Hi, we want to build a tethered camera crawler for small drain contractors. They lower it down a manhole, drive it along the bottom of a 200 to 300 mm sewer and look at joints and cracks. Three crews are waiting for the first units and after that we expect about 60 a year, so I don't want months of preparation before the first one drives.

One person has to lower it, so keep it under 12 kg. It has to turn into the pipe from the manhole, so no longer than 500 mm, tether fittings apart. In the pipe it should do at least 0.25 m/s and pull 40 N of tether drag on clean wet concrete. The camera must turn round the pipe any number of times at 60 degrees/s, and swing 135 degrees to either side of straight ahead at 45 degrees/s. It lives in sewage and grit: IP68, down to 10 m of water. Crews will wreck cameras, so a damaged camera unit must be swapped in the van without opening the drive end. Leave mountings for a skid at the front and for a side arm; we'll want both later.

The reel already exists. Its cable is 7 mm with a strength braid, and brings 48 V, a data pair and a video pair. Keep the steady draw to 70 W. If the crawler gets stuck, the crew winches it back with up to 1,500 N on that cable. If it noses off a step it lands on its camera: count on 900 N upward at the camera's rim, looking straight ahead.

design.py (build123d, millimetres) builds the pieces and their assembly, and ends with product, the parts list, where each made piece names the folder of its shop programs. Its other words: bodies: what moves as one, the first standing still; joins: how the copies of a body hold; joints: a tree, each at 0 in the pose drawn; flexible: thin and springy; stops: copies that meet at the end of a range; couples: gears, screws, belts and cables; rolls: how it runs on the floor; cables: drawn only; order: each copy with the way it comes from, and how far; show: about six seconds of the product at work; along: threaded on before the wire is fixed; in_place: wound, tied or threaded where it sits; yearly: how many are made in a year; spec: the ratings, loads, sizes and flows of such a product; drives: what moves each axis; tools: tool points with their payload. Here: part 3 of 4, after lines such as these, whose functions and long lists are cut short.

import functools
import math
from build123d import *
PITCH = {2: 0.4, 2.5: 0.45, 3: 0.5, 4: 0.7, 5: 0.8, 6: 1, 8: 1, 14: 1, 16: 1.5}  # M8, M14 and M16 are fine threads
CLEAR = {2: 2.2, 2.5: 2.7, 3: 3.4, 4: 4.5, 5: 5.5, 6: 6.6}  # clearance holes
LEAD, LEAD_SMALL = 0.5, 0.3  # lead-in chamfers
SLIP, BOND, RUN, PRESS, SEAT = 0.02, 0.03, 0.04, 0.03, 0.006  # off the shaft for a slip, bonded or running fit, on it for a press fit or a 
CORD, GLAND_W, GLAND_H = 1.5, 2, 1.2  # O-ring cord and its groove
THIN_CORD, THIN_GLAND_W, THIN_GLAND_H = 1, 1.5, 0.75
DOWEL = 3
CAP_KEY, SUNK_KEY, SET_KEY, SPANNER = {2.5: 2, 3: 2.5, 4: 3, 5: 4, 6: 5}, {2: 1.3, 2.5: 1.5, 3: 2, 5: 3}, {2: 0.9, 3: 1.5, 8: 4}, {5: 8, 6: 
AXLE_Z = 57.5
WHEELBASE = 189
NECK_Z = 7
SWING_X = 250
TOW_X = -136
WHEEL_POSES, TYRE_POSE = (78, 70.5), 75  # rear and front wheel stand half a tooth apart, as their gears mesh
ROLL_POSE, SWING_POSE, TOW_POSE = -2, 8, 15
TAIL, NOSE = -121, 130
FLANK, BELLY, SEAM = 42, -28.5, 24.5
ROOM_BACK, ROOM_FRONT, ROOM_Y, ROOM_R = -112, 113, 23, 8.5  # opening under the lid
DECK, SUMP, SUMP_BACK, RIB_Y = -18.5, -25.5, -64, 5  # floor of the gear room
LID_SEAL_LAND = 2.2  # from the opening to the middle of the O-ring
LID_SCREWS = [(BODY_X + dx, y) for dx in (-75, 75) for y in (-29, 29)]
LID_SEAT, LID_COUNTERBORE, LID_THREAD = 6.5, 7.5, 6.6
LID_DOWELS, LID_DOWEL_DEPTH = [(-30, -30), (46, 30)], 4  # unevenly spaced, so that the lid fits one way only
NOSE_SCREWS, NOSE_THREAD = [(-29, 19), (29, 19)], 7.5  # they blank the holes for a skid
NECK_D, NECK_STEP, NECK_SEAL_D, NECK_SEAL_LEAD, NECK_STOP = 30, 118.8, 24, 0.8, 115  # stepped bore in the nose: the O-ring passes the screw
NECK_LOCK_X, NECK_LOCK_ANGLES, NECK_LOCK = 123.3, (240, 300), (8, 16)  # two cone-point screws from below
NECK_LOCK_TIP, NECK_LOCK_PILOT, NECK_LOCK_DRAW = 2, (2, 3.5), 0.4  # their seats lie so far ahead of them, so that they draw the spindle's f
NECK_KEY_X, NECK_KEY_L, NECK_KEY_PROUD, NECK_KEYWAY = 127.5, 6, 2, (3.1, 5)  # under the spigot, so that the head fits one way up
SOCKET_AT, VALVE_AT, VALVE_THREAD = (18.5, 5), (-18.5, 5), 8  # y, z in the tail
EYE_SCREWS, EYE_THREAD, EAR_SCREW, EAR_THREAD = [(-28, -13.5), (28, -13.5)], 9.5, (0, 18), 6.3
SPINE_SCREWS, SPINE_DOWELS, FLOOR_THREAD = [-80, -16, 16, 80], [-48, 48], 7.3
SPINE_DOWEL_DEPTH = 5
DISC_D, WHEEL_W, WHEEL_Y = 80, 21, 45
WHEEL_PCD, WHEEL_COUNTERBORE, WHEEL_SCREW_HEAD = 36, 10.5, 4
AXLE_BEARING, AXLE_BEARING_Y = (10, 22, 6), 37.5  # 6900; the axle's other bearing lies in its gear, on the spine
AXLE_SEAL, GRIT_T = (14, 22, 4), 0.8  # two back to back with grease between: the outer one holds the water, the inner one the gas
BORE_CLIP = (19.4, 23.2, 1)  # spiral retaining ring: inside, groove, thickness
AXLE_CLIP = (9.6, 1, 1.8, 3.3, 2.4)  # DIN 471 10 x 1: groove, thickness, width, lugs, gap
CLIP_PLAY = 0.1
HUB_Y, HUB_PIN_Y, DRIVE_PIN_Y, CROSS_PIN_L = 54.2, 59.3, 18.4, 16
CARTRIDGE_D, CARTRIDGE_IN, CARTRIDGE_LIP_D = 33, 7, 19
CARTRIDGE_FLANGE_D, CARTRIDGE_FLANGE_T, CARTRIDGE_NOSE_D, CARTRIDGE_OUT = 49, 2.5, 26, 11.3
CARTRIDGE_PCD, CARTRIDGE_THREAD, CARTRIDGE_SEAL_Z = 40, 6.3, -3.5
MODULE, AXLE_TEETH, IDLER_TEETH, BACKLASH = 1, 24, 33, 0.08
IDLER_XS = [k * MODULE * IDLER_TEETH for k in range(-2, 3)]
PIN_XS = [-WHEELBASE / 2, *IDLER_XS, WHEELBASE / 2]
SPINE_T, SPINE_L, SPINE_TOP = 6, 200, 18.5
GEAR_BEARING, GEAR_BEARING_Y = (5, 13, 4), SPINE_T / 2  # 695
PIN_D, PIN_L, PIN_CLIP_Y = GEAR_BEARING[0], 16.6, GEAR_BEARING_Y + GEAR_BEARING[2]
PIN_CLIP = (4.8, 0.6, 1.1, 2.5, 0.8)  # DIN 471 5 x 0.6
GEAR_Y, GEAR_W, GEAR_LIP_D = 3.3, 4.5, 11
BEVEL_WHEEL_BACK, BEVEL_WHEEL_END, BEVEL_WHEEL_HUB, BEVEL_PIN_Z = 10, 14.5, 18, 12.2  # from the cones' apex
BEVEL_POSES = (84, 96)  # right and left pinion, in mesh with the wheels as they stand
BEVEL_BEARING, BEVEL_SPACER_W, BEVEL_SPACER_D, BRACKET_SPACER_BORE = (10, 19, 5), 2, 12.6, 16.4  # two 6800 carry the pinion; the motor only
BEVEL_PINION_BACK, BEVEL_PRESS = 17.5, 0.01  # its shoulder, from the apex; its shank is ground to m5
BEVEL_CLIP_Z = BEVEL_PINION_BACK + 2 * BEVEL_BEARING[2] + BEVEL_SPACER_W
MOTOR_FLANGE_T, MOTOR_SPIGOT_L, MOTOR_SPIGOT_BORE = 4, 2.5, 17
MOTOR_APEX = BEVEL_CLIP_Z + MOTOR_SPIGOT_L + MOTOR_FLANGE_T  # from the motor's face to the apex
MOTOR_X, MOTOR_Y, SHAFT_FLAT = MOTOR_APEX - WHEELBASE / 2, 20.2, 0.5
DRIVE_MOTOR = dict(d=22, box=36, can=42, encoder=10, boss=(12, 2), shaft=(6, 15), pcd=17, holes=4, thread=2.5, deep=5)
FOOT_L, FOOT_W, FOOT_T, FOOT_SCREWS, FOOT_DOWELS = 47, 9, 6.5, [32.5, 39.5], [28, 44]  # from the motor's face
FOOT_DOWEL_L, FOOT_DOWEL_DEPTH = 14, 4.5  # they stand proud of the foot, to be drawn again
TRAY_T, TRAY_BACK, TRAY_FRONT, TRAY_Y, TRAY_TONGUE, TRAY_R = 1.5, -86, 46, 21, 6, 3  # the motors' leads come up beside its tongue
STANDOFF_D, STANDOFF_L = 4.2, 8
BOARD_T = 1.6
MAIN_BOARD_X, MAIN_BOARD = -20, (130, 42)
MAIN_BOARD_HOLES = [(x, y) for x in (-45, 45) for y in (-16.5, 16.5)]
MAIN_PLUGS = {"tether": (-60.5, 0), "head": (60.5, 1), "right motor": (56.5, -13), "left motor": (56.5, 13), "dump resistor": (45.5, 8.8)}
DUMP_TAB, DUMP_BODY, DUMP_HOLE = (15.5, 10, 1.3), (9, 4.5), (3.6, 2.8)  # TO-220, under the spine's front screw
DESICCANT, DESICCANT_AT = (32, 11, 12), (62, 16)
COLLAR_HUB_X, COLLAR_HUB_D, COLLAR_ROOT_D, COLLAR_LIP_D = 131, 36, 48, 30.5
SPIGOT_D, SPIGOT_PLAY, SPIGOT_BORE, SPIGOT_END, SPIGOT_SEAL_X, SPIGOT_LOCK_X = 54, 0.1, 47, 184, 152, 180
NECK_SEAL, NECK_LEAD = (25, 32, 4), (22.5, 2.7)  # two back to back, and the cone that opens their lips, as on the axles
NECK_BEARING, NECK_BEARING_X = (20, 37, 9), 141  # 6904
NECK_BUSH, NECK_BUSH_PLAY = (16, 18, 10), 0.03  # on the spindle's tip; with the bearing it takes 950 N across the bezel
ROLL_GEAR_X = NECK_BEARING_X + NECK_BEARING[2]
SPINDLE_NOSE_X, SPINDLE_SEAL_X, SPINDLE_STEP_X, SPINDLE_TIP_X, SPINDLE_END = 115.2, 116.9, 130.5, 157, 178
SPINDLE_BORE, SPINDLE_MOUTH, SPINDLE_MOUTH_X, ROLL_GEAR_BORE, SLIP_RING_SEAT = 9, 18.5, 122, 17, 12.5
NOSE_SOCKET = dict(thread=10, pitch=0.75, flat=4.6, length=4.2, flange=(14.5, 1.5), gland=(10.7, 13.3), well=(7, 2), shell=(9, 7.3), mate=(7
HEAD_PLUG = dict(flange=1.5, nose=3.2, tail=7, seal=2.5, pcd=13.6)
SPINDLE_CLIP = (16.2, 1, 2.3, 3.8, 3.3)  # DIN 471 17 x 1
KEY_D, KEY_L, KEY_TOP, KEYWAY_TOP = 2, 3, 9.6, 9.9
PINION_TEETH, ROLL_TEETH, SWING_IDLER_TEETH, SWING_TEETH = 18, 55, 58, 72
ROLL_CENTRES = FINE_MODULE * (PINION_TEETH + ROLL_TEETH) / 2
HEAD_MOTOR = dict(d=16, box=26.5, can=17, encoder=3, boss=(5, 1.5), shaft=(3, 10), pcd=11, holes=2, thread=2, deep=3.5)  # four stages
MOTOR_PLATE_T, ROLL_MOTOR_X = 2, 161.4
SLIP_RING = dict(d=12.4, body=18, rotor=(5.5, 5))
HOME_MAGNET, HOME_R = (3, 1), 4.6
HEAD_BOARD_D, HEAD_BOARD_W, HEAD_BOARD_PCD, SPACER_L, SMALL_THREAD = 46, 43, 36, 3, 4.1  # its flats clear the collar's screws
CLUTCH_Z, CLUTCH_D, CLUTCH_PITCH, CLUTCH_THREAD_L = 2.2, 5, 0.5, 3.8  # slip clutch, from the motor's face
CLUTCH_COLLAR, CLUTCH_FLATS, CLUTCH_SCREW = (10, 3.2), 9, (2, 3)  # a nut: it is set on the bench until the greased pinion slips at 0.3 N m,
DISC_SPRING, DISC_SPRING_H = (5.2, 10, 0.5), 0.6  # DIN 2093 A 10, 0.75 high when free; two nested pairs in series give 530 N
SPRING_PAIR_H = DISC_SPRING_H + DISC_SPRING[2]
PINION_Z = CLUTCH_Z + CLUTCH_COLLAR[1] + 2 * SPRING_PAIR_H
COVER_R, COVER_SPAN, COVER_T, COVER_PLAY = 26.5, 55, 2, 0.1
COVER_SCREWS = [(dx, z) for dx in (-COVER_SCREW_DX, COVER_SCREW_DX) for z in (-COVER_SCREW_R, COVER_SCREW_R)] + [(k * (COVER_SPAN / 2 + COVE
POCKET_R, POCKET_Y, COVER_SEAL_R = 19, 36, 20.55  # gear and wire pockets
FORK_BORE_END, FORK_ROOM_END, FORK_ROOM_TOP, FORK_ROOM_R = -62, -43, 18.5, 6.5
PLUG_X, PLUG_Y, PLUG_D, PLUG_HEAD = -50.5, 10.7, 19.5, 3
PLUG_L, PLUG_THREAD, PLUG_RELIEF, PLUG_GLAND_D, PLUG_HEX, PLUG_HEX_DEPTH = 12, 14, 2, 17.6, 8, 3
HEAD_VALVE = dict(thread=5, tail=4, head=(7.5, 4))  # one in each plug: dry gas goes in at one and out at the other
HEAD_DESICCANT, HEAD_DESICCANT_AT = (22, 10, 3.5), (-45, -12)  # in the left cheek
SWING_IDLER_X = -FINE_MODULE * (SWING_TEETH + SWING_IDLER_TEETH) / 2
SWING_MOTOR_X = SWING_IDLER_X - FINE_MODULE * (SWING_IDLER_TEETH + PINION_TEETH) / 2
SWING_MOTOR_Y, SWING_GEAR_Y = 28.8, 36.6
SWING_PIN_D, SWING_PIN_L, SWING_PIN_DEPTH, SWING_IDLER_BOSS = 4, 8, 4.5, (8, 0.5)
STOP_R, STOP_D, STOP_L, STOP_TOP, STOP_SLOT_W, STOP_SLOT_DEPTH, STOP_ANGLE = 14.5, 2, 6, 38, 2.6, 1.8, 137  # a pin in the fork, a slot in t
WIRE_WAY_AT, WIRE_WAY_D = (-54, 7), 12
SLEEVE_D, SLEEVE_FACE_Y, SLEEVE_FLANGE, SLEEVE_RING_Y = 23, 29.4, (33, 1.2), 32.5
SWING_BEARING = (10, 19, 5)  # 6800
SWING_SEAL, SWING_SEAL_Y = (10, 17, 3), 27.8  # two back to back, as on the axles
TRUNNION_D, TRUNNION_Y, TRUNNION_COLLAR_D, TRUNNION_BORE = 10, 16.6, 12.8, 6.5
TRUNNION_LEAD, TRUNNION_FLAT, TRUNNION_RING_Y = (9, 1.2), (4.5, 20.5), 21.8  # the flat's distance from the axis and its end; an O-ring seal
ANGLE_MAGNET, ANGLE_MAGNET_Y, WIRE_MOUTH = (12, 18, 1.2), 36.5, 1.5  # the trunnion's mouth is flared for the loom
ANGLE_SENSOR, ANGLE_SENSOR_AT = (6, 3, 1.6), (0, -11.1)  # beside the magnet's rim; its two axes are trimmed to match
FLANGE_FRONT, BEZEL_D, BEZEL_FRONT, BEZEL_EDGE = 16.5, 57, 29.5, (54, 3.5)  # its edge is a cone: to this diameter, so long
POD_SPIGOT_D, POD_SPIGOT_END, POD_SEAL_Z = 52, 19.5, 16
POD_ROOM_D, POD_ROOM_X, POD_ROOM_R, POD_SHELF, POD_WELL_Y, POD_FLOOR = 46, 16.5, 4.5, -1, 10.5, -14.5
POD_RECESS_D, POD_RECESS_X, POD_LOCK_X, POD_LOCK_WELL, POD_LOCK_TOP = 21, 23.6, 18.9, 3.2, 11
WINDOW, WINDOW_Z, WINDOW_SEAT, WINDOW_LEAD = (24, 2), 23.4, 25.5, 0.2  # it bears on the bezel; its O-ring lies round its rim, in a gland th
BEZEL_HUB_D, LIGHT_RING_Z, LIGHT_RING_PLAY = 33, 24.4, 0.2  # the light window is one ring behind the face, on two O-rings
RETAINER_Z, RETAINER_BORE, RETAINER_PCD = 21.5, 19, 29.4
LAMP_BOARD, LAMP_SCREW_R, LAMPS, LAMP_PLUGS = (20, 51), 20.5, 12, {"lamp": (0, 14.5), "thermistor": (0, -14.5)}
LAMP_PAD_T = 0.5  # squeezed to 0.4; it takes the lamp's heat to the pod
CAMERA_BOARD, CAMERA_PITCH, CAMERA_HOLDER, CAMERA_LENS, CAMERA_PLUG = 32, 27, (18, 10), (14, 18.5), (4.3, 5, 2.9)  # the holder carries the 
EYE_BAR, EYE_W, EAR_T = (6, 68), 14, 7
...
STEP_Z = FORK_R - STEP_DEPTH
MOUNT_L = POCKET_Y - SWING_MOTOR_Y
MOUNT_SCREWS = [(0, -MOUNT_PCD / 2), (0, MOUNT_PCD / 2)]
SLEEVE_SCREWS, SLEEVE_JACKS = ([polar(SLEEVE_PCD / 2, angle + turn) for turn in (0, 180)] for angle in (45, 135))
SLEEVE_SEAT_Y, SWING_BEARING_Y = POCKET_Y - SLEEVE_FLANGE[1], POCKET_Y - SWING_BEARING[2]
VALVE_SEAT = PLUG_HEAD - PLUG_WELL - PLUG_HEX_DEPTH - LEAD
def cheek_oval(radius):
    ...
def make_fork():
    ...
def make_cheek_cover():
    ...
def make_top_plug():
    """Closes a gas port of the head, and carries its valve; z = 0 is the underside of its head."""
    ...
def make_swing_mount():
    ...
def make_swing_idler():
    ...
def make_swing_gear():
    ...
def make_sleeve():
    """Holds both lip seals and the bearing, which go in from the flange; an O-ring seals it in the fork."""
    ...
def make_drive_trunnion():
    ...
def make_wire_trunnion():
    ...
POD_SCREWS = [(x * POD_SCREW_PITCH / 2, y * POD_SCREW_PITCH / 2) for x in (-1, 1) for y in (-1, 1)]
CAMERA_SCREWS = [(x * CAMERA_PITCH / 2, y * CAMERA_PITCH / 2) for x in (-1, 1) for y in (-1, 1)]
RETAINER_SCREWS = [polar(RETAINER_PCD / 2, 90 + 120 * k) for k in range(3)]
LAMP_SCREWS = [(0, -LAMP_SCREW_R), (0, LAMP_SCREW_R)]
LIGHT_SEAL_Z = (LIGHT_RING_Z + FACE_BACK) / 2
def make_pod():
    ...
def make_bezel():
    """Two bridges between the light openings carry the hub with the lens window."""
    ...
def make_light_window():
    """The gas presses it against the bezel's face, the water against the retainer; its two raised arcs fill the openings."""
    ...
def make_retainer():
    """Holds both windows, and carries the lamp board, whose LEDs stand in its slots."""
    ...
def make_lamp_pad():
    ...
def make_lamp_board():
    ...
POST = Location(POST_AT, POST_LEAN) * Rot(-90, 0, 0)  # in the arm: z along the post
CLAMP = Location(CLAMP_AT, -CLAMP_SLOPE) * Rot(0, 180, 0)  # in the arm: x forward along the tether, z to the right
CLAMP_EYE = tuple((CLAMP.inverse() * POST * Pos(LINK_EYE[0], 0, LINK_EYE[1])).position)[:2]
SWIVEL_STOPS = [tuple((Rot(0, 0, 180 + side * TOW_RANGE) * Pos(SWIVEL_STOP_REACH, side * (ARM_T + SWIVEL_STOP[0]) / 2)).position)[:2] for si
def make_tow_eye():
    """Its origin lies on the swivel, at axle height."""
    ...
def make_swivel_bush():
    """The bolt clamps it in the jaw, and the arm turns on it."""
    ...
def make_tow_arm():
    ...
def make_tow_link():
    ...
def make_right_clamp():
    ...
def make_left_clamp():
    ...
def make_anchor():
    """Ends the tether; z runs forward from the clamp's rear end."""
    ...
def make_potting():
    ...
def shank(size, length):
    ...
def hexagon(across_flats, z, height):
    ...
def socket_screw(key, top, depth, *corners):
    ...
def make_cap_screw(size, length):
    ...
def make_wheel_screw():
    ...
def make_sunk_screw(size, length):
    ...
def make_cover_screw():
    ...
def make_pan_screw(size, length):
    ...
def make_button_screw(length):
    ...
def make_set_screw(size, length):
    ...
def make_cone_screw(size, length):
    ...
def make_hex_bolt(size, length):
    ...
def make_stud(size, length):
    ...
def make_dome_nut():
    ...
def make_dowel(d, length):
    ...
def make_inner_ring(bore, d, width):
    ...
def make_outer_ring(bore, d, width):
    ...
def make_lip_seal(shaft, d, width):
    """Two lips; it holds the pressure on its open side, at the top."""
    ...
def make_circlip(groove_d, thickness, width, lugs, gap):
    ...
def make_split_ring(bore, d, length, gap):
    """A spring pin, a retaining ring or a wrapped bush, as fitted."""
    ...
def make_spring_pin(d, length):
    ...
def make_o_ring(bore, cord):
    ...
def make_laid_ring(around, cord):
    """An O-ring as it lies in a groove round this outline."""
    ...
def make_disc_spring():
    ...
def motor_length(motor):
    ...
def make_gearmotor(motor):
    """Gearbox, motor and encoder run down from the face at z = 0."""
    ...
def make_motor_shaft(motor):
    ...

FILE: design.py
def make_slip_ring():
    d, bore = SLIP_RING["d"], SLIP_RING["rotor"][0] + 0.1
    with BuildPart() as stator:
        revolve(half_section((0, -SLIP_RING["body"]), (d, -SLIP_RING["body"], LEAD), (d, 0), (bore, 0), (bore, -d), (0, -d)), Axis.Z)
    return stator.part


def make_slip_ring_rotor():
    d, length = SLIP_RING["rotor"]
    with BuildPart() as rotor:
        revolve(half_section((0, -SLIP_RING["d"]), (d, -SLIP_RING["d"]), (d, length, LEAD_SMALL), (0, length)), Axis.Z)
    return rotor.part


def make_dump_resistor():
    """Its origin lies under the hole in its tab, and its legs point to -x."""
    (length, width, tab_t), (body_l, body_t), (hole_d, hole_x), rising = DUMP_TAB, DUMP_BODY, DUMP_HOLE, (Align.MIN, Align.CENTER, Align.MIN)
    with BuildPart() as resistor:
        with Locations((hole_x - length, 0)):
            Box(length, width, tab_t, align=rising)
            Box(body_l, width, body_t, align=rising)
        with Locations((0, 0, tab_t)):
            drilled(hole_d, tab_t)
    return resistor.part


def make_disc(d, thickness):
    with BuildPart() as disc:
        revolve(half_section((0, 0), (d, 0, 0.15), (d, thickness, 0.15), (0, thickness)), Axis.Z)
    return disc.part


def make_block(length, width, height, edge):
    with BuildPart() as block:
        Box(length, width, height, align=UP)
        fillet(block.edges().filter_by(Axis.X), edge)
    return block.part


def make_camera():
    (holder, holder_h), (lens_d, lens_l) = CAMERA_HOLDER, CAMERA_LENS
    with BuildPart() as camera:
        with BuildSketch():
            RectangleRounded(CAMERA_BOARD, CAMERA_BOARD, 2.5)
            with Locations(*CAMERA_SCREWS):
                Circle(CLEAR[2] / 2, mode=Mode.SUBTRACT)
        extrude(amount=BOARD_T)
        Box(*CAMERA_PLUG, align=DOWN)
        with Locations((0, 0, BOARD_T)):
            Box(holder, holder, holder_h, align=UP)
            Cylinder(lens_d / 2, lens_l, align=UP)
        with Locations((0, 0, BOARD_T + lens_l)):
            coned(lens_d - 2, lens_d - 5)
    return camera.part


def make_socket():
    (flange_d, flange_t), (mate_d, mate_l), thread = SOCKET["flange"], SOCKET["mate"], SOCKET["thread"]
    with BuildPart() as socket:
        revolve(half_section((0, -SOCKET["tail"]), (thread, -SOCKET["tail"], LEAD), (thread, 0), (flange_d, 0), (flange_d, flange_t, LEAD), (mate_d, flange_t),
                             (mate_d, flange_t - mate_l), (0, flange_t - mate_l)), Axis.Z)
    return socket.part


def make_nose_socket():
    """It goes in from behind, and its flange seals on z = 0; the flat on its thread clocks it in the nose."""
    (flange_d, flange_t), (inner, outer), (shell_d, shell_l), (mate_d, mate_l), (well_d, well_z) = (NOSE_SOCKET[word] for word in ("flange", "gland", "shell", "mate", "well"))
    with BuildPart() as socket:
        revolve(half_section((0, -flange_t), (flange_d, -flange_t, LEAD_SMALL), (flange_d, 0), (outer, 0), (outer, -THIN_GLAND_H), (inner, -THIN_GLAND_H), (inner, 0), (shell_d, 0), (shell_d, shell_l),
                             (0, shell_l)), Axis.Z)
        extrude(flatted(NOSE_SOCKET["thread"], NOSE_SOCKET["flat"]), NOSE_SOCKET["length"], dir=(0, 0, 1))
        with Locations((0, 0, shell_l)):
            bored(mate_d, mate_l, LEAD)
        with Locations(Pos(Z=-flange_t) * FLIP):
            bored(well_d, flange_t + well_z, LEAD)
    return socket.part


def make_socket_nut():
    body = hexagon(NOSE_SOCKET["nut"][0], 0, NOSE_SOCKET["nut"][1])
    with BuildPart() as nut:
        add(body)
        Cylinder(NOSE_SOCKET["thread"] / 2, NOSE_SOCKET["nut"][1], align=UP, mode=Mode.SUBTRACT)
    return nut.part


def make_head_plug():
    """Its flange lies under z = 0, and its nose points to -z."""
    flange, nose, tail = -HEAD_PLUG["flange"], NOSE_SOCKET["mate"][0] - 0.2, SPINDLE_BORE - 0.1
    tip, seal = flange - HEAD_PLUG["nose"], groove(tail, SPINDLE_BORE - 2 * THIN_GLAND_H, HEAD_PLUG["seal"], THIN_GLAND_W)
    with BuildPart() as plug:
        revolve(half_section((0, tip), (nose, tip, LEAD_SMALL), (nose, flange), (SPINDLE_MOUTH - 0.2, flange), (SPINDLE_MOUTH - 0.2, 0, LEAD_SMALL), (tail, 0), *seal, (tail, HEAD_PLUG["tail"], LEAD),
                             (0, HEAD_PLUG["tail"])), Axis.Z)
        with Locations(*HEAD_PLUG_SCREWS):
            drilled(CLEAR[2], -flange)
    return plug.part


def make_tether_plug():
    (mate_d, mate_l), (ring_d, ring_l), d, length = SOCKET["mate"], TETHER_PLUG["ring"], TETHER_PLUG["d"], TETHER_PLUG["length"]
    gland = length - TETHER_PLUG["gland"]
    with BuildPart() as plug:
        revolve(half_section((0, 1 - mate_l), (mate_d, 1 - mate_l, LEAD), (mate_d, 0), (ring_d, 0, LEAD), (ring_d, ring_l, LEAD_SMALL), (d, ring_l), (d, gland, 1), (d - 3, gland),
                             (d - 3, length, 1.5), (LEAD_D, length), (LEAD_D, gland), (0, gland)), Axis.Z)
    return plug.part


def make_valve():
    (across_flats, height), (stem_d, stem_l) = VALVE["hexagon"], VALVE["stem"]
    flats = hexagon(across_flats, 0, height)
    with BuildPart() as valve:
        revolve(half_section(*shank(VALVE_THREAD, VALVE["tail"]), (VALVE_THREAD, height), (stem_d, height), (stem_d, height + stem_l, LEAD), (0, height + stem_l)), Axis.Z)
        add(flats)
    return valve.part


def make_head_valve():
    """With its sealing cap on."""
    (d, height), size = HEAD_VALVE["head"], HEAD_VALVE["thread"]
    return socket_screw(SUNK_KEY[size], height, height / 2, *shank(size, HEAD_VALVE["tail"]), (size, 0), (d, 0), *groove(d, d - 1, height / 2, LEAD_SMALL), (d, height, LEAD))


def make_valve_cap():
    (d, length), (stem_d, stem_l) = VALVE["cap"], VALVE["stem"]
    with BuildPart() as cap:
        revolve(half_section((stem_d, 0), (d, 0, LEAD_SMALL), (d, length, 1), (0, length), (0, stem_l + LEAD), (stem_d, stem_l + LEAD)), Axis.Z)
    return cap.part


def make_boot():
    tail_d, tail_l = ANCHOR_TAIL
    with BuildPart() as boot:
        revolve(half_section((tail_d, 0), (BOOT_D, 0, LEAD), (BOOT_D, BOOT_L - BOOT_D), (BOOT_D - 1, BOOT_L, LEAD), (TETHER_D, BOOT_L), (TETHER_D, tail_l), (tail_d, tail_l)), Axis.Z)
    return boot.part


# ================================================================ places
CHASSIS = Pos(0, 0, AXLE_Z)


def lifted(place, z, *spots):
    """Places at these (x, y), z above a place."""
    return [place * Pos(x, y, z) for x, y in spots]


def across(side, x, turn=0):
    """A place in the middle plane, on an axis that runs across the body to this side."""
    return CHASSIS * Pos(x, 0, 0) * facing(side, 0).location * Rot(0, 0, turn)


def idlers(side):
    """The idlers of one side, from the rear axle forward, each in mesh with the gear behind it."""
    turn, teeth = WHEEL_POSES[0], AXLE_TEETH
    for x in IDLER_XS:
        turn, teeth = meshed(turn, teeth, IDLER_TEETH, 90 + 90 * side), IDLER_TEETH
        yield across(side, x, turn)


AXLES = [across(side, x, turn) for side in SIDES for x, turn in zip((-WHEELBASE / 2, WHEELBASE / 2), WHEEL_POSES)]
CARTRIDGES = [across(side, x) * Pos(Z=FLANK) for side in SIDES for x in (-WHEELBASE / 2, WHEELBASE / 2)]
IDLERS = [place for side in SIDES for place in idlers(side)]
GEARS = [*IDLERS, *AXLES]
CROSSWISE = TO_X * Pos(Z=-CROSS_PIN_L / 2)
MOTORS = [CHASSIS * Plane((MOTOR_X, side * MOTOR_Y, 0), x_dir=(0, -1, 0), z_dir=(-1, 0, 0)).location for side in SIDES]
BEVELS = [CHASSIS * Pos(-WHEELBASE / 2, side * MOTOR_Y, 0) * Plane.YZ.location * Rot(0, 0, turn) for side, turn in zip(SIDES, BEVEL_POSES)]
BEVEL_BEARING_ZS = (BEVEL_PINION_BACK, BEVEL_CLIP_Z - BEVEL_BEARING[2])
TAIL_FACE = CHASSIS * back_face(TAIL).location
SOCKET_PLACE, VALVE_PLACE = lifted(TAIL_FACE, 0, *[(y, -z) for y, z in (SOCKET_AT, VALVE_AT)])
PLUG_PLACE = SOCKET_PLACE * Pos(Z=SOCKET["flange"][1])
MAIN_PLACE = CHASSIS * Pos(MAIN_BOARD_X, 0, SPINE_TOP + STANDOFF_L)
*TRAY_SEATS, DUMP_PLACE = lifted(CHASSIS, SPINE_TOP + TRAY_T, *[(x, 0) for x in SPINE_SCREWS])

NECK = CHASSIS * NOSE_AXIS
NECK_LOCKS = [NECK * radial(angle, (NECK_D - NECK_LOCK[0] + NECK_LOCK_TIP) / 2 + NECK_LOCK_DRAW + NECK_LOCK[1], NECK_LOCK_X) for angle in NECK_LOCK_ANGLES]
COLLAR = NECK * Rot(0, 0, ROLL_POSE)
HEAD = CHASSIS * Pos(SWING_X, 0, NECK_Z) * Rot(ROLL_POSE, 0, 0)
SWUNG = HEAD * Rot(0, -SWING_POSE, 0)
POD = SWUNG * Plane.YZ.location
CHEEKS = [HEAD * facing(side, 0).location for side in SIDES]
COVERS = [cheek * Pos(-side * COVER_X, 0, COVER_Y) for side, cheek in zip(SIDES, CHEEKS)]
TRUNNIONS = [SWUNG * facing(side, 0).location * Rot(0, 0, 90 + 90 * side) for side in SIDES]
TOP_PLUGS = lifted(HEAD, STEP_Z - PLUG_HEAD, (PLUG_X, -PLUG_Y), (PLUG_X, PLUG_Y))
HEAD_BOARD_PLACE = COLLAR * Pos(Z=SPINDLE_END + SPACER_L)
HEAD_MOTORS = [COLLAR * Pos(0, -ROLL_CENTRES, ROLL_MOTOR_X) * FLIP, CHEEKS[0] * Pos(SWING_MOTOR_X, 0, SWING_MOTOR_Y)]
CLUTCHES = [HEAD_MOTORS[0] * Rot(0, 0, 90), HEAD_MOTORS[1]]
CLUTCH_SCREWS = [clutch * radial(0, (CLUTCH_D - RUN) / 2 + CLUTCH_SCREW[1], CLUTCH_Z + CLUTCH_COLLAR[1] / 2) for clutch in CLUTCHES]
SPRING_STACK = [FLIP * Pos(Z=DISC_SPRING[2]), FLIP, Pos(), Pos(Z=DISC_SPRING[2])]
SWING_IDLER_TURN = meshed(SWING_POSE, SWING_TEETH, SWING_IDLER_TEETH, 180)
PINION_TURNS = (ROLL_POSE - meshed(90, ROLL_TEETH, PINION_TEETH, 270 + ROLL_POSE), meshed(SWING_IDLER_TURN, SWING_IDLER_TEETH, PINION_TEETH, 180))
SWING_IDLER_PLACE = CHEEKS[0] * Pos(SWING_IDLER_X, 0, 0)

TOW = CHASSIS * Pos(TOW_X, 0, 0)
ARM = TOW * Rot(0, 0, 180 + TOW_POSE) * Rot(90, 0, 0)
BOOT = ARM * CLAMP * back_face(0).location
ANCHOR = BOOT * FLIP
CLAMP_SEAT = CLAMP_T - CLAMP_COUNTERBORE[1]

if __name__ == "__main__":
    disc, tyre, hub, axle, cartridge = make_wheel_disc(), make_tyre(), make_hub(), make_axle(), make_cartridge()
    grit_washer, gear_pin, idler, axle_gear = make_grit_washer(), make_gear_pin(), make_idler(), make_axle_gear()
    bracket, motor_flange, clutch_hub, clutch_collar, pinion = make_motor_bracket(), make_motor_flange(), make_clutch_hub(), make_clutch_collar(), make_head_pinion()
    cover, top_plug, sleeve = make_cheek_cover(), make_top_plug(), make_sleeve()
    bevel_wheel, bevel_pinion, cross_pin = make_bevel_wheel(), make_bevel_pinion(), make_spring_pin(DOWEL, CROSS_PIN_L)
    axle_inner, axle_outer, axle_seal = make_inner_ring(*AXLE_BEARING), make_outer_ring(*AXLE_BEARING), make_lip_seal(*AXLE_SEAL)
    gear_inner, gear_outer, disc_spring = make_inner_ring(*GEAR_BEARING), make_outer_ring(*GEAR_BEARING), make_disc_spring()
    axle_clip, pin_clip, wheel_screw, cover_screw = make_circlip(*AXLE_CLIP), make_circlip(*PIN_CLIP), make_wheel_screw(), make_cover_screw()
    cartridge_screw, motor_screw, flange_screw, small_screw = make_sunk_screw(3, 8), make_sunk_screw(2.5, 8), make_cap_screw(2.5, 20), make_sunk_screw(2, 5)
    assembly = Compound(children=[
        CHASSIS * make_body(),  # Body-1
        CHASSIS * Pos(Z=SEAM) * make_lid(),  # Lid-1
        CHASSIS * Pos(Z=SEAM - GLAND_H / 2) * make_laid_ring(opening(LID_SEAL_LAND), CORD),  # Lid seal-1
        *[place * make_dowel(DOWEL, 2 * LID_DOWEL_DEPTH) for place in lifted(CHASSIS, SEAM - LID_DOWEL_DEPTH, *LID_DOWELS)],  # Lid dowel
        *[place * make_cap_screw(4, 12) for place in lifted(CHASSIS, SEAM + LID_SEAT, *LID_SCREWS)],  # Lid screw
        *[place * make_button_screw(6) for place in lifted(CHASSIS * Plane.YZ.location, NOSE, *NOSE_SCREWS)],  # Nose screw
        *[place * Pos(Z=WHEEL_Y) * disc for place in AXLES],  # Wheel disc
        *[place * Pos(Z=WHEEL_Y - FLANK) * Rot(0, 0, TYRE_POSE) * tyre for place in CARTRIDGES],  # Tyre
        *[place * Pos(side * WHEEL_PCD / 2, 0, WHEEL_Y + DISH_Z - WHEEL_SCREW_HEAD) * wheel_screw for place in AXLES for side in SIDES],  # Wheel screw
        *[place * hub for place in AXLES],  # Hub
        *[place * Pos(Z=HUB_PIN_Y) * CROSSWISE * cross_pin for place in AXLES],  # Hub pin
        *[place * axle for place in AXLES],  # Axle
        *[place * Pos(Z=DRIVE_PIN_Y) * CROSSWISE * cross_pin for place in AXLES],  # Drive pin
        *[place * Pos(Z=AXLE_BEARING_Y - AXLE_CLIP[1]) * axle_clip for place in AXLES],  # Axle circlip
        *[place * Pos(Z=AXLE_BEARING_Y) * axle_inner for place in AXLES],  # Axle bearing inner
        *[place * Pos(Z=AXLE_BEARING_Y) * axle_outer for place in AXLES],  # Axle bearing outer
        *[place * Pos(Z=HUB_Y - GRIT_T) * grit_washer for place in AXLES],  # Grit washer
        *[place * cartridge for place in CARTRIDGES],  # Cartridge
        *[place * Pos(Z=AXLE_BEARING_Y - BORE_CLIP[2]) * make_split_ring(*BORE_CLIP, 1.5) for place in AXLES],  # Cartridge clip
        *[place * Pos(Z=CARTRIDGE_OUT - AXLE_SEAL[2]) * turn * axle_seal for place in CARTRIDGES for turn in (FLIP, Pos())],  # Axle seal
        *[place * Pos(Z=CARTRIDGE_SEAL_Z) * make_o_ring(CARTRIDGE_D - GLAND_H - CORD, CORD) for place in CARTRIDGES],  # Cartridge seal
        *[place * cartridge_screw for seat in CARTRIDGES for place in lifted(seat, CARTRIDGE_FLANGE_T, *CARTRIDGE_SCREWS)],  # Cartridge screw
        CHASSIS * make_spine(),  # Spine-1
        *[CHASSIS * Pos(x, 0, DECK - SPINE_DOWEL_DEPTH) * make_dowel(DOWEL, 2 * SPINE_DOWEL_DEPTH) for x in SPINE_DOWELS],  # Spine dowel
        DUMP_PLACE * make_dump_resistor(),  # Dump resistor-1
        *[place * make_cap_screw(3, 45) for place in (*TRAY_SEATS, DUMP_PLACE * Pos(Z=DUMP_TAB[2]))],  # Spine screw
        *[across(-1, x) * gear_pin for x in PIN_XS],  # Gear pin
        *[place * Pos(Z=GEAR_Y) * idler for place in IDLERS],  # Idler
        *[across(side, x) * Pos(Z=PIN_CLIP_Y + CLIP_PLAY / 2) * pin_clip for side in SIDES for x in IDLER_XS],  # Idler circlip
        *[place * Pos(Z=GEAR_Y) * axle_gear for place in AXLES],  # Axle gear
        *[place * Pos(Z=GEAR_BEARING_Y) * gear_inner for place in GEARS],  # Gear bearing inner
        *[place * Pos(Z=GEAR_BEARING_Y) * gear_outer for place in GEARS],  # Gear bearing outer
        *[place * Pos(Z=MOTOR_Y) * bevel_wheel for place in AXLES[::2]],  # Bevel wheel
        *[place * Pos(Z=MOTOR_Y + BEVEL_PIN_Z) * CROSSWISE * cross_pin for place in AXLES[::2]],  # Bevel pin
        *[place * bevel_pinion for place in BEVELS],  # Bevel pinion
        *[place * Pos(Z=z) * make_inner_ring(*BEVEL_BEARING) for place in BEVELS for z in BEVEL_BEARING_ZS],  # Pinion bearing inner
        *[place * Pos(Z=z) * make_outer_ring(*BEVEL_BEARING) for place in BEVELS for z in BEVEL_BEARING_ZS],  # Pinion bearing outer
        *[place * Pos(Z=BEVEL_PINION_BACK + BEVEL_BEARING[2]) * make_pinion_spacer() for place in BEVELS],  # Pinion spacer
        *[place * Pos(Z=BEVEL_PINION_BACK + BEVEL_BEARING[2]) * make_bracket_spacer() for place in BEVELS],  # Bracket spacer
        *[place * Pos(Z=BEVEL_CLIP_Z) * axle_clip for place in BEVELS],  # Pinion circlip
        *[place * make_gearmotor(DRIVE_MOTOR) for place in MOTORS],  # Drive motor
        *[place * Pos(Z=MOTOR_APEX) * FLIP * make_motor_shaft(DRIVE_MOTOR) for place in BEVELS],  # Drive motor shaft
        *[place * bracket for place in MOTORS],  # Motor bracket
        *[place * motor_flange for place in MOTORS],  # Motor flange
        *[place * motor_screw for motor in MOTORS for place in lifted(motor, MOTOR_FLANGE_T, *motor_holes(DRIVE_MOTOR))],  # Drive motor screw
        *[place * flange_screw for motor in MOTORS for place in lifted(motor, BRACKET_FRONT, *FLANGE_SCREWS)],  # Flange screw
        *[place * make_dowel(DOWEL, FOOT_DOWEL_L) for place in lifted(CHASSIS, DECK - FOOT_DOWEL_DEPTH, *BRACKET_DOWELS)],  # Bracket dowel
        *[place * make_cap_screw(3, 12) for place in lifted(CHASSIS, DECK + FOOT_T, *BRACKET_SCREWS)],  # Bracket screw
        CHASSIS * Pos(Z=SPINE_TOP) * make_tray(),  # Tray-1
        *[place * plain_ring(3, STANDOFF_D, STANDOFF_L, 0.1) for place in lifted(CHASSIS, SPINE_TOP, *STANDOFFS)],  # Standoff
        MAIN_PLACE * make_main_board(),  # Main board-1
        *[place * make_pan_screw(3, 6) for place in lifted(MAIN_PLACE, BOARD_T, *MAIN_BOARD_HOLES)],  # Main board screw
        CHASSIS * Pos(*DESICCANT_AT, SUMP) * make_block(*DESICCANT, 2),  # Desiccant-1
        SOCKET_PLACE * make_socket(),  # Socket-1
        PLUG_PLACE * make_tether_plug(),  # Tether plug-1
        VALVE_PLACE * make_valve(),  # Fill valve-1
        VALVE_PLACE * Pos(Z=VALVE["hexagon"][1]) * make_valve_cap(),  # Valve cap-1
        NECK * Pos(Z=ROOM_FRONT) * make_nose_socket(),  # Nose socket-1
        NECK * Pos(Z=ROOM_FRONT - THIN_GLAND_H / 2) * make_o_ring(sum(NOSE_SOCKET["gland"]) / 2 - THIN_CORD, THIN_CORD),  # Socket seal-1
        NECK * Pos(Z=NECK_STOP) * make_socket_nut(),  # Socket nut-1
        NECK * make_spindle(),  # Spindle-1
        NECK * Pos(Z=SPINDLE_MOUTH_X) * make_head_plug(),  # Head plug-1
        NECK * Pos(Z=SPINDLE_MOUTH_X + HEAD_PLUG["seal"]) * make_o_ring(SPINDLE_BORE - THIN_GLAND_H - THIN_CORD, THIN_CORD),  # Head plug seal-1
        *[place * FLIP * make_pan_screw(2, 5) for place in lifted(NECK, SPINDLE_MOUTH_X - HEAD_PLUG["flange"], *HEAD_PLUG_SCREWS)],  # Head plug screw
        NECK * Pos(Z=SPINDLE_SEAL_X) * make_o_ring(NECK_SEAL_D - GLAND_H - CORD, CORD),  # Spindle seal-1
        *[place * make_cone_screw(*NECK_LOCK) for place in NECK_LOCKS],  # Neck screw
        NECK * NECK_KEY_PLACE * Pos(Z=NECK_KEY_PROUD - NECK_KEY_L) * make_spring_pin(DOWEL, NECK_KEY_L),  # Neck key-1
        NECK * KEY_PLACE * Pos(Z=-KEY_DEPTH) * make_dowel(KEY_D, KEY_L),  # Key pin-1
        NECK * Pos(Z=ROLL_GEAR_X) * Rot(0, 0, 90) * make_roll_gear(),  # Roll gear-1
        NECK * Pos(Z=ROLL_GEAR_X + ROLL_GEAR_L) * Rot(0, 0, 180) * make_circlip(*SPINDLE_CLIP),  # Spindle circlip-1
        NECK * Pos(Z=NECK_BEARING_X) * make_inner_ring(*NECK_BEARING),  # Neck bearing inner-1
        NECK * Pos(Z=NECK_BEARING_X) * make_outer_ring(*NECK_BEARING),  # Neck bearing outer-1
        COLLAR * Pos(Z=SPINDLE_END - NECK_BUSH[2]) * make_split_ring(*NECK_BUSH, 0.2),  # Neck bush-1
        NECK * Pos(Z=SPINDLE_END) * make_slip_ring(),  # Slip ring-1
        NECK * Pos(Z=SPINDLE_END) * make_slip_ring_rotor(),  # Slip ring rotor-1

        NECK * Pos(0, HOME_R, SPINDLE_END) * make_disc(*HOME_MAGNET),  # Home magnet-1
        COLLAR * make_collar(),  # Collar-1
        *[COLLAR * Pos(Z=COLLAR_HUB_X + NECK_SEAL[2]) * turn * make_lip_seal(*NECK_SEAL) for turn in (Pos(), FLIP)],  # Neck seal
        COLLAR * Pos(Z=SPIGOT_SEAL_X) * make_o_ring(SPIGOT_D - GLAND_H - CORD, CORD),  # Collar seal-1
        *[HEAD * Pos(SPIGOT_LOCK_X - SWING_X, 0, 0) * facing(side, POCKET_Y).location * make_sunk_screw(3, 14) for side in SIDES],  # Collar screw
        COLLAR * Pos(Z=ROLL_GEAR_X) * make_carrier(),  # Carrier-1
        *[place * make_cap_screw(2.5, 16) for place in lifted(COLLAR, ROLL_MOTOR_X, *CARRIER_SCREWS)],  # Carrier screw
        *[place * plain_ring(CLEAR[2], 4, SPACER_L, 0.1) for place in lifted(COLLAR, SPINDLE_END, *HEAD_BOARD_HOLES)],  # Board spacer
        HEAD_BOARD_PLACE * make_head_board(),  # Head board-1
        *[place * make_pan_screw(2, 8) for place in lifted(HEAD_BOARD_PLACE, BOARD_T, *HEAD_BOARD_HOLES)],  # Head board screw
        *[place * make_gearmotor(HEAD_MOTOR) for place in HEAD_MOTORS],  # Head motor
        *[place * make_motor_shaft(HEAD_MOTOR) for place in CLUTCHES],  # Head motor shaft
        *[place * small_screw for motor in HEAD_MOTORS for place in lifted(motor, MOTOR_PLATE_T, *motor_holes(HEAD_MOTOR))],  # Head motor screw
        *[place * clutch_hub for place in CLUTCHES],  # Clutch hub
        *[place * Pos(Z=CLUTCH_Z) * clutch_collar for place in CLUTCHES],  # Clutch collar
        *[place * make_set_screw(*CLUTCH_SCREW) for place in CLUTCH_SCREWS],  # Clutch screw
        *[place * Pos(Z=PINION_Z - SPRING_PAIR_H) * layer * disc_spring for place in CLUTCHES for layer in SPRING_STACK],  # Clutch spring
        *[place * Pos(Z=PINION_Z) * Rot(0, 0, turn) * pinion for place, turn in zip(HEAD_MOTORS, PINION_TURNS)],  # Head pinion
        HEAD * make_fork(),  # Fork-1
        *[place * cover for place in COVERS],  # Cheek cover
        *[place * Pos(Z=-THIN_GLAND_H / 2) * make_laid_ring(cheek_oval(COVER_SEAL_R), THIN_CORD) for place in COVERS],  # Cheek seal
        *[place * cover_screw for seat in COVERS for place in lifted(seat, COVER_T, *COVER_SCREWS)],  # Cover screw
        *[place * top_plug for place in TOP_PLUGS],  # Top plug
        *[place * Pos(Z=-GLAND_H / 2) * make_o_ring(PLUG_THREAD, CORD) for place in TOP_PLUGS],  # Plug seal
        *[place * Pos(Z=VALVE_SEAT) * make_head_valve() for place in TOP_PLUGS],  # Head valve
        CHEEKS[1] * Pos(*on_face(1, HEAD_DESICCANT_AT)[0], POCKET_Y) * make_block(*HEAD_DESICCANT, 1),  # Head desiccant-1
        HEAD_MOTORS[1] * make_swing_mount(),  # Swing mount-1
        *[place * make_sunk_screw(2.5, 6) for place in lifted(HEAD_MOTORS[1], MOUNT_L, *MOUNT_SCREWS)],  # Mount screw
        SWING_IDLER_PLACE * Pos(Z=POCKET_Y - SWING_PIN_DEPTH) * make_dowel(SWING_PIN_D, SWING_PIN_L),  # Swing pin-1
        SWING_IDLER_PLACE * Pos(Z=SWING_GEAR_Y) * Rot(0, 0, SWING_IDLER_TURN) * make_swing_idler(),  # Swing idler-1
        TRUNNIONS[0] * Pos(Z=SWING_GEAR_Y) * make_swing_gear(),  # Swing gear-1
        CHEEKS[0] * Pos(STOP_R, 0, STOP_TOP - STOP_L) * make_dowel(STOP_D, STOP_L),  # Stop pin-1
        TRUNNIONS[0] * make_drive_trunnion(),  # Drive trunnion-1
        TRUNNIONS[1] * make_wire_trunnion(),  # Wire trunnion-1
        TRUNNIONS[1] * Pos(Z=ANGLE_MAGNET_Y) * plain_ring(*ANGLE_MAGNET, 0.1),  # Angle magnet-1
        CHEEKS[1] * Pos(*on_face(1, ANGLE_SENSOR_AT)[0], POCKET_Y) * make_block(*ANGLE_SENSOR, 0.2),  # Angle sensor-1
        *[place * sleeve for place in CHEEKS],  # Sleeve
        *[place * make_sunk_screw(2, 4) for cheek in CHEEKS for place in lifted(cheek, POCKET_Y, *SLEEVE_SCREWS)],  # Sleeve screw
        *[place * Pos(Z=SWING_SEAL_Y) * turn * make_lip_seal(*SWING_SEAL) for place in CHEEKS for turn in (FLIP, Pos())],  # Swing seal
        *[place * Pos(Z=TRUNNION_RING_Y) * make_o_ring(TRUNNION_D - THIN_GLAND_H - THIN_CORD, THIN_CORD) for place in TRUNNIONS],  # Trunnion seal
        *[place * Pos(Z=SLEEVE_RING_Y) * make_o_ring(SLEEVE_D - THIN_GLAND_H - THIN_CORD, THIN_CORD) for place in CHEEKS],  # Sleeve seal
        *[place * Pos(Z=SWING_BEARING_Y) * make_inner_ring(*SWING_BEARING) for place in CHEEKS],  # Swing bearing inner
        *[place * Pos(Z=SWING_BEARING_Y) * make_outer_ring(*SWING_BEARING) for place in CHEEKS],  # Swing bearing outer
        POD * make_pod(),  # Pod-1
        *[POD * Pos(side * POD_LOCK_X, 0, TRUNNION_FLAT[0] + 6) * make_set_screw(3, 6) for side in SIDES],  # Trunnion screw
        POD * Pos(Z=POD_SHELF) * make_camera(),  # Camera-1
        *[place * make_pan_screw(2, 5) for place in lifted(POD, POD_SHELF + BOARD_T, *CAMERA_SCREWS)],  # Camera screw
        POD * Pos(Z=POD_SEAL_Z) * make_o_ring(POD_SPIGOT_D - GLAND_H - CORD, CORD),  # Pod seal-1
        POD * make_bezel(),  # Bezel-1
        *[place * make_pan_screw(3, 10) for place in lifted(POD, FLANGE_FRONT, *POD_SCREWS)],  # Bezel screw
        POD * make_light_window(),  # Light window-1
        POD * Pos(Z=LIGHT_SEAL_Z) * make_o_ring(POD_SPIGOT_D - THIN_GLAND_H - THIN_CORD, THIN_CORD),  # Outer light seal-1
        POD * Pos(Z=LIGHT_SEAL_Z) * make_o_ring(BEZEL_HUB_D + THIN_GLAND_H - THIN_CORD, THIN_CORD),  # Inner light seal-1
        POD * Pos(Z=WINDOW_SEAT - WINDOW[1]) * make_disc(*WINDOW),  # Lens window-1
        POD * Pos(Z=WINDOW_Z + THIN_GLAND_W / 2) * make_o_ring(WINDOW[0] + THIN_GLAND_H - THIN_CORD, THIN_CORD),  # Window seal-1
        POD * make_retainer(),  # Retainer-1
        *[place * FLIP * small_screw for place in lifted(POD, RETAINER_Z, *RETAINER_SCREWS)],  # Retainer screw
        POD * Pos(Z=RETAINER_Z - BOARD_T) * make_lamp_board(),  # Lamp board-1
        POD * Pos(Z=RETAINER_Z - BOARD_T - LAMP_PAD_T) * make_lamp_pad(),  # Lamp pad-1
        *[place * FLIP * make_pan_screw(2, 4) for place in lifted(POD, RETAINER_Z - BOARD_T, *LAMP_SCREWS)],  # Lamp board screw
        TOW * make_tow_eye(),  # Tow eye-1
        *[place * make_dowel(*SWIVEL_STOP) for place in lifted(TOW, EYE_FOOT, *SWIVEL_STOPS)],  # Swivel stop
        *[place * make_cap_screw(5, 14) for place in lifted(TAIL_FACE, EYE_BAR[0], *[(y, -z) for y, z in EYE_SCREWS])],  # Eye screw
        TAIL_FACE * Pos(EAR_SCREW[0], -EAR_SCREW[1], EAR_T) * make_button_screw(12),  # Ear screw-1
        TOW * Pos(Z=EYE_TOP) * make_cap_screw(6, 40),  # Swivel bolt-1
        TOW * make_swivel_bush(),  # Swivel bush-1
        ARM * make_tow_arm(),  # Tow arm-1
        ARM * Pos(*POST_PIN_AT, -POST_PIN[1] / 2) * make_dowel(*POST_PIN),  # Post pin-1
        ARM * Pos(*ELBOW_PIN_AT, -ELBOW_PIN[1] / 2) * make_dowel(*ELBOW_PIN),  # Elbow pin-1
        ARM * POST * make_tow_link(),  # Tow link-1
        ARM * POST * Pos(Z=POST_STUD_L - POST_THREAD) * make_stud(6, POST_STUD_L),  # Post stud-1
        ARM * POST * Pos(Z=LINK_T) * make_dome_nut(),  # Post nut-1
        ARM * CLAMP * make_right_clamp(),  # Right clamp-1
        ARM * CLAMP * make_left_clamp(),  # Left clamp-1
        ARM * CLAMP * Pos(*CLAMP_EYE, CLAMP_T) * plain_ring(*CLAMP_WASHER, 0.1),  # Clamp washer-1
        ARM * CLAMP * Pos(*CLAMP_EYE, CLAMP_T + CLAMP_WASHER[2]) * make_hex_bolt(5, 16),  # Clamp bolt-1
        *[place * make_cap_screw(3, 10) for place in (*lifted(ARM * CLAMP, CLAMP_SEAT, *CLAMP_SCREWS), ARM * CLAMP * Pos(*CLAMP_BACK_SCREW, -CLAMP_SEAT) * FLIP)],  # Clamp screw
        ANCHOR * make_anchor(),  # Anchor-1
        ANCHOR * make_potting(),  # Potting-1
        BOOT * make_boot(),  # Boot-1
    ])


# ================================================================ product
def at(place, x=0, y=0, z=0):
    return [round(value, 3) for value in (place * Pos(x, y, z)).position]


def way(place, x=0, y=0, z=1):
    return [round(value, 5) for value in ((place * Pos(x, y, z)).position - place.position).normalized()]


def copies(name, count=1, lot=1):
    """The names of so many copies, in the first or a later lot of that size."""
    return [f"{name}-{k + 1}" for k in range((lot - 1) * count, lot * count)]


def each(lot, *names):
    return [f"{name}-{lot}" for name in names]


def put(names, place, travel, x=0, y=0, z=1):
    return {"put": [names] if isinstance(names, str) else names, "from": way(place, x, y, z), "travel": travel}


def group(name, first, *steps):
    return {"group": name, "steps": [{"put": [first]}, *steps]}


def made(name, material, finish, **more):
    return {name: {"folder": name.lower().replace(" ", "_"), "material": material, "finish": finish, **more}}


def bought(name, what, material=None, finish=None, **more):
    return {name: {"bought": what, **({"material": material, "finish": finish} if material else {}), **more}}


def thread(d, start, end, male=False, pitch=None, spot=(0, 0)):
    return {"male": male, "d": d, "pitch": pitch or PITCH[d], "from": [*spot, start], "to": [*spot, end]}


def motor_threads(motor):
    return [thread(motor["thread"], 0, -motor["deep"], spot=[round(value, 3) for value in spot]) for spot in motor_holes(motor)]


def hinge(name, on, place, **more):
    return {"name": name, "type": "hinge", "on": on, "moves": name, "at": at(place), "axis": way(place), **more}


def cable(d, finish, *points):
    """Through (body, place, point, direction)."""
    return {"d": d, "finish": finish, "through": [[body, at(place, *point), way(place, *heading)] for body, place, point, heading in points]}


def coil(body, place, radius, pitch, *angles):
    """A cable's points on a helix about the z of a place."""
    return [(body, place, (*polar(radius, angle), pitch * (angle - angles[0]) / 360), (*polar(math.tau * radius, angle + 90), pitch)) for angle in angles]


BRASS, ALUMINIUM, STAINLESS, GEAR_STEEL = "brass C360", "aluminium 6061-T6", "stainless steel 303", "alloy steel 42CrMo4"
SHAFT_STEEL = "stainless steel 420"
ANODISED, NITRILE = "anodised aluminium", ("rubber NBR", "black rubber")
DRIVE_UNIT = "planetary gear motor 22 mm, 24 V, 20 W, 60:1, with encoder"
HEAD_UNIT = "planetary gear motor 16 mm, 12 V, 2 W, 200:1, with encoder"
SLIP_RING_UNIT = "capsule slip ring 12.4 mm, without flange, 8 ways, 2 A"
NECK_BEARING_UNIT = "ball bearing 6904-2Z, 20 x 37 x 9, 3.7 kN at rest"
WHEELS = ["right rear wheel", "right front wheel", "left rear wheel", "left front wheel"]
SIDE_NAMES = ["right", "left"]
IDLER_NAMES = [f"{side} idler {k + 1}" for side in SIDE_NAMES for k in range(len(IDLER_XS))]
GEAR_NAMES = [*copies("Idler", len(IDLERS)), *copies("Axle gear", len(AXLES))]
CLUTCH_NAMES, TRUNNION_NAMES = ["roll pinion", "swing pinion"], ["Drive trunnion", "Wire trunnion"]
CLUTCH_PARTS = ("Head motor shaft", "Clutch hub", "Clutch collar", "Clutch screw", "Head pinion")
AHEAD, LEFT, RIGHT, RISING, FALLING = (1, 0, 0), (0, 1, 0), (0, -1, 0), (0, 0, 1), (0, 0, -1)
MAIN_PLUG_TOP, HEAD_PLUG_TOP = BOARD_T + 6, BOARD_T + 4.3
NOSE_LEAD_X, NOSE_LEAD_R = ROOM_FRONT + NOSE_SOCKET["well"][1], 7.7  # the head's lead bends up out of the socket, behind the apron


def train_couples(lot):
    joints = [WHEELS[2 * lot - 2], *IDLER_NAMES[5 * lot - 5:5 * lot], WHEELS[2 * lot - 1]]
    gears = [f"Axle gear-{2 * lot - 1}", *copies("Idler", 5, lot), f"Axle gear-{2 * lot}"]
    teeth = [AXLE_TEETH, *[IDLER_TEETH] * len(IDLER_XS), AXLE_TEETH]
    return [{"follows": joints[k + 1], "drive": joints[k], "ratio": -teeth[k] / teeth[k + 1], "between": [gears[k + 1], gears[k]]} for k in range(len(gears) - 1)]


def bearing(name, k):
    return each(k, f"{name} bearing inner", f"{name} bearing outer")


def motor_steps(lot):
    side, motor, bevel, name = SIDES[lot - 1], MOTORS[lot - 1], BEVELS[lot - 1], SIDE_NAMES[lot - 1]
    return [group(f"{name} pinion", f"Bevel pinion-{lot}", put(bearing("Pinion", 2 * lot - 1), bevel, 16), put(each(lot, "Pinion spacer", "Bracket spacer"), bevel, 11),
                  put(bearing("Pinion", 2 * lot), bevel, 9), put(f"Pinion circlip-{lot}", bevel, 4)),
            group(f"{name} gearmotor", f"Motor flange-{lot}", put(each(lot, "Drive motor", "Drive motor shaft"), motor, 20, z=-1), put(copies("Drive motor screw", 4, lot), motor, 10)),
            group(f"{name} drive", f"Motor bracket-{lot}", put(f"@{name} pinion", bevel, 24), put(f"@{name} gearmotor", bevel, 14), put(copies("Flange screw", 4, lot), motor, 22)),
            {"put": [f"@{name} drive"], "path": [[0, -side * (MOTOR_Y + DRIVE_MOTOR["d"] / 2 + LEAD - ROOM_Y), 0], [0, 0, 50]]}]


def axle_steps(k):
    axle, name, lot, seals = AXLES[k - 1], WHEELS[k - 1], (k + 1) // 2, copies("Axle seal", 2, k)
    bevel = [put(f"Bevel wheel-{lot}", axle, 28, z=-1), put(f"Bevel pin-{lot}", axle, 20, 1, 0, 0)] if k % 2 else []
    return [group(f"{name} axle", f"Axle-{k}", put(f"Grit washer-{k}", axle, 12), put(f"Hub-{k}", axle, 16), put(f"Hub pin-{k}", axle, 18, 1, 0, 0)),
            group(f"{name} cartridge", f"Cartridge-{k}", put(f"Cartridge seal-{k}", axle, 6, z=-1), put(bearing("Axle", k), axle, 10, z=-1), put(f"Cartridge clip-{k}", axle, 4, z=-1),
                  *[put(seal, axle, 10) for seal in seals], put(f"@{name} axle", axle, 46), put(f"Axle circlip-{k}", axle, 30, z=-1), *bevel, put(f"Drive pin-{k}", axle, 16, 1, 0, 0)),
            put(f"@{name} cartridge", axle, 36), put(copies("Cartridge screw", 4, k), axle, 22)]


def head_motor_steps(lot, name, holder):
    motor, clutch = HEAD_MOTORS[lot - 1], f"{name} clutch"
    return [group(clutch, f"Clutch hub-{lot}", put(f"Head pinion-{lot}", motor, 9, z=-1), *[put(spring, motor, 7, z=-1) for spring in copies("Clutch spring", len(SPRING_STACK), lot)[::-1]],
                  put(f"Clutch collar-{lot}", motor, 6, z=-1), put(f"Clutch screw-{lot}", CLUTCH_SCREWS[lot - 1], 4)),
            group(name, holder, put(each(lot, "Head motor", "Head motor shaft"), motor, 14, z=-1), put(copies("Head motor screw", 2, lot), motor, 10), put(f"@{clutch}", motor, 10))]


def pivot_steps(lot):
    cheek, side = CHEEKS[lot - 1], SIDE_NAMES[lot - 1]
    return [group(f"{side} trunnion", f"{TRUNNION_NAMES[lot - 1]}-1", put(bearing("Swing", lot), cheek, 21, z=-1)),
            group(f"{side} pivot", f"Sleeve-{lot}", put(f"Sleeve seal-{lot}", cheek, 10, z=-1), *[put(seal, cheek, 12) for seal in copies("Swing seal", 2, lot)], put(f"@{side} trunnion", cheek, 21),
                  put(f"Trunnion seal-{lot}", cheek, 7, z=-1))]


def service_loop(rise):
    """From the head board over the swing motor to the wire way: long enough to be plugged in before the neck goes into the fork."""
    return [("head roll", HEAD, (x, y, z + rise), heading) for x, y, z, heading in (
        (-51.5, 9, 11, (1, -0.3, -0.1)), (-45.5, 1, 10.5, RIGHT), (-45.5, -9, 10.5, RIGHT), (-52, -15.5, 12.5, (-1, 0, 0.3)), (-58.5, -9, 14.5, (0, 1, 0.1)), (-58.5, 8, 15, LEFT),
        (WIRE_WAY_AT[0] - 1.5, 21, WIRE_WAY_AT[1] + 2, (0.25, 1, -0.5)), (WIRE_WAY_AT[0], POCKET_Y - 4, WIRE_WAY_AT[1], LEFT), (WIRE_WAY_AT[0] + 6, POCKET_Y + 2, WIRE_WAY_AT[1], AHEAD))]


def lamp_lead(finish, side, radius, plug):
    """From the trunnion the long way round the camera's holder, so that it is plugged in before the bezel closes."""
    return cable(1.2, finish, ("pod swing", POD, (TRUNNION_Y + 3, side * 0.7, 0.7), (-1, 0, 0.15)), ("pod swing", POD, (TRUNNION_Y - 1, side * 1.2, 1.5), (-1, side * 0.3, 0.25)),
                 ("pod swing", POD, (12.5, side * 6.5, 3.3), (-0.35, side, 0.2)), *coil("pod swing", POD * Pos(Z=4.5) * Rot(90 - 90 * side, 0, 0), radius, side * 8, 60, 150, 240),
                 ("pod swing", POD, (*LAMP_PLUGS[plug], RETAINER_Z - HEAD_PLUG_TOP), RISING))


def motor_lead(side):
    end, (x, y) = MOTOR_X + motor_length(DRIVE_MOTOR), MAIN_PLUGS[f"{SIDE_NAMES[side > 0]} motor"]
    return cable(2.5, "black rubber", ("frame", CHASSIS, (end, side * MOTOR_Y, 0), AHEAD), ("frame", CHASSIS, (TRAY_FRONT - 5, side * 17.5, 0), (1, -side * 0.2, 0)),
                 ("frame", CHASSIS, (TRAY_FRONT + 9, side * 15, 16), RISING), *coil("frame", MAIN_PLACE * Pos(x + 8.5, y, MAIN_PLUG_TOP) * Plane.XZ.location, 8.5, 0, *range(0, 181, 45)))


product = {
    "name": "Four-wheel pipe inspection crawler",
    "yearly": 60,
    "pieces": {
        **made("Body", BRASS, "brass"), **made("Lid", BRASS, "brass"), **made("Wheel disc", BRASS, "brass"), **made("Tyre", "rubber NR", "black rubber"),
        **made("Hub", BRASS, "brass"), **made("Axle", SHAFT_STEEL, "stainless steel"), **made("Cartridge", BRASS, "brass"),
        **made("Pinion spacer", STAINLESS, "stainless steel"), **made("Bracket spacer", STAINLESS, "stainless steel"), **made("Grit washer", "PTFE", "white plastic"),
        **made("Spine", ALUMINIUM, "aluminium"), **made("Gear pin", GEAR_STEEL, "steel"), **made("Idler", GEAR_STEEL, "steel"), **made("Axle gear", GEAR_STEEL, "steel"),
        **made("Motor bracket", ALUMINIUM, "aluminium"), **made("Motor flange", ALUMINIUM, "aluminium"), **made("Tray", "aluminium 5052-H32", "aluminium"), **made("Main board", "FR4", "green plastic"),
        **made("Spindle", SHAFT_STEEL, "stainless steel"), **made("Collar", ALUMINIUM, ANODISED),
        **made("Roll gear", BRASS, "brass"), **made("Carrier", ALUMINIUM, "aluminium"), **made("Head board", "FR4", "green plastic"),
        **made("Clutch hub", "phosphor bronze", "bronze", threads=[thread(CLUTCH_D, CLUTCH_Z, CLUTCH_Z + CLUTCH_THREAD_L, True, CLUTCH_PITCH)]),
        **made("Clutch collar", STAINLESS, "stainless steel", threads=[thread(CLUTCH_D, 0, CLUTCH_COLLAR[1], pitch=CLUTCH_PITCH)]), **made("Head pinion", GEAR_STEEL, "steel"),
        **made("Fork", ALUMINIUM, ANODISED, threads=[thread(PLUG_THREAD, STEP_Z - PLUG_HEAD - GLAND_H, FORK_ROOM_TOP, spot=(PLUG_X, side * PLUG_Y)) for side in SIDES]),
        **made("Cheek cover", ALUMINIUM, ANODISED), **made("Top plug", ALUMINIUM, ANODISED, threads=[thread(PLUG_THREAD, -GLAND_H - PLUG_RELIEF, PLUG_HEAD - PLUG_L, True)]),
        **made("Swing mount", ALUMINIUM, "aluminium"), **made("Swing idler", BRASS, "brass"), **made("Swing gear", BRASS, "brass"), **made("Sleeve", ALUMINIUM, ANODISED),
        **made("Drive trunnion", SHAFT_STEEL, "stainless steel"), **made("Wire trunnion", SHAFT_STEEL, "stainless steel"),
        **made("Pod", ALUMINIUM, ANODISED), **made("Bezel", ALUMINIUM, ANODISED), **made("Light window", "acrylic", "clear"), **made("Retainer", ALUMINIUM, "black anodise"),
        **made("Lamp board", "FR4", "white plastic"), **made("Lamp pad", "silicone", "grey plastic"),  # the pad is cut from heat-conducting sheet
        **made("Anchor", STAINLESS, "stainless steel"), **made("Tow eye", STAINLESS, "stainless steel"), **made("Swivel bush", STAINLESS, "stainless steel"),
        **made("Tow arm", "aluminium 7075-T6", "#77838a anodise", threads=[{"male": False, "d": 6, "pitch": PITCH[6], "from": at(POST), "to": at(POST, z=-POST_THREAD)}]),
        **made("Tow link", GEAR_STEEL, "blackened steel"), **made("Right clamp", "aluminium 7075-T6", ANODISED), **made("Left clamp", "aluminium 7075-T6", ANODISED),
        # drives and electrics
        **bought("Drive motor", DRIVE_UNIT, "steel", "steel", grams=175, threads=motor_threads(DRIVE_MOTOR)), **bought("Drive motor shaft", DRIVE_UNIT, "steel", "steel", grams=4),
        **bought("Head motor", HEAD_UNIT, "steel", "steel", grams=44, threads=motor_threads(HEAD_MOTOR)), **bought("Head motor shaft", HEAD_UNIT, "steel", "steel", grams=0.7),
        **bought("Bevel wheel", "straight bevel gear, module 1, 30 teeth, 2:1, hardened, 10 mm bore with pin hole", "steel C45", "blackened steel"),
        **bought("Bevel pinion", "straight bevel gear, module 1, 15 teeth, 2:1, hardened, ground 10 mm shank, 6 mm D bore", "steel C45", "blackened steel"),
        **bought("Clutch spring", "disc spring DIN 2093 A, 10 x 5.2 x 0.5, 325 N", "spring steel 51CrV4", "blackened steel", grams=0.22, flexible=True),
        **bought("Slip ring", SLIP_RING_UNIT, "PC", "black plastic", grams=6), **bought("Slip ring rotor", SLIP_RING_UNIT, "PC", "black plastic", grams=2),
        **bought("Home magnet", "MAGNET 3x1"), **bought("Angle magnet", "ring magnet 18 x 12 x 1.2, magnetised across, neodymium", "neodymium", "nickel", grams=1.3),
        **bought("Angle sensor", "off-axis Hall angle sensor 3.3 V, on leads", "epoxy", "black plastic", grams=0.2),
        **bought("Camera", "autofocus board camera 32 x 32, 12 V 1 W, sharp from 30 mm, 3-pole JST SH socket", "FR4 and glass", "black plastic", grams=17),
        **bought("Dump resistor", "thick film resistor TO-220, 22 ohm, 30 W, insulated tab, on leads", "copper and epoxy", "black plastic", grams=2),
        **bought("Lens window", "sapphire window 24 x 2", "glass", "clear", grams=3.6),
        **bought("Socket", "sealed bulkhead socket M12, 6 poles, 60 V 4 A, M16 x 1.5 with face seal", "brass, nickel plated", "nickel", grams=16,
                 threads=[thread(SOCKET["thread"], 0, -SOCKET["tail"], True), thread(SOCKET["mate"][0], SOCKET["flange"][1], SOCKET["flange"][1] - SOCKET["mate"][1], pitch=1)]),
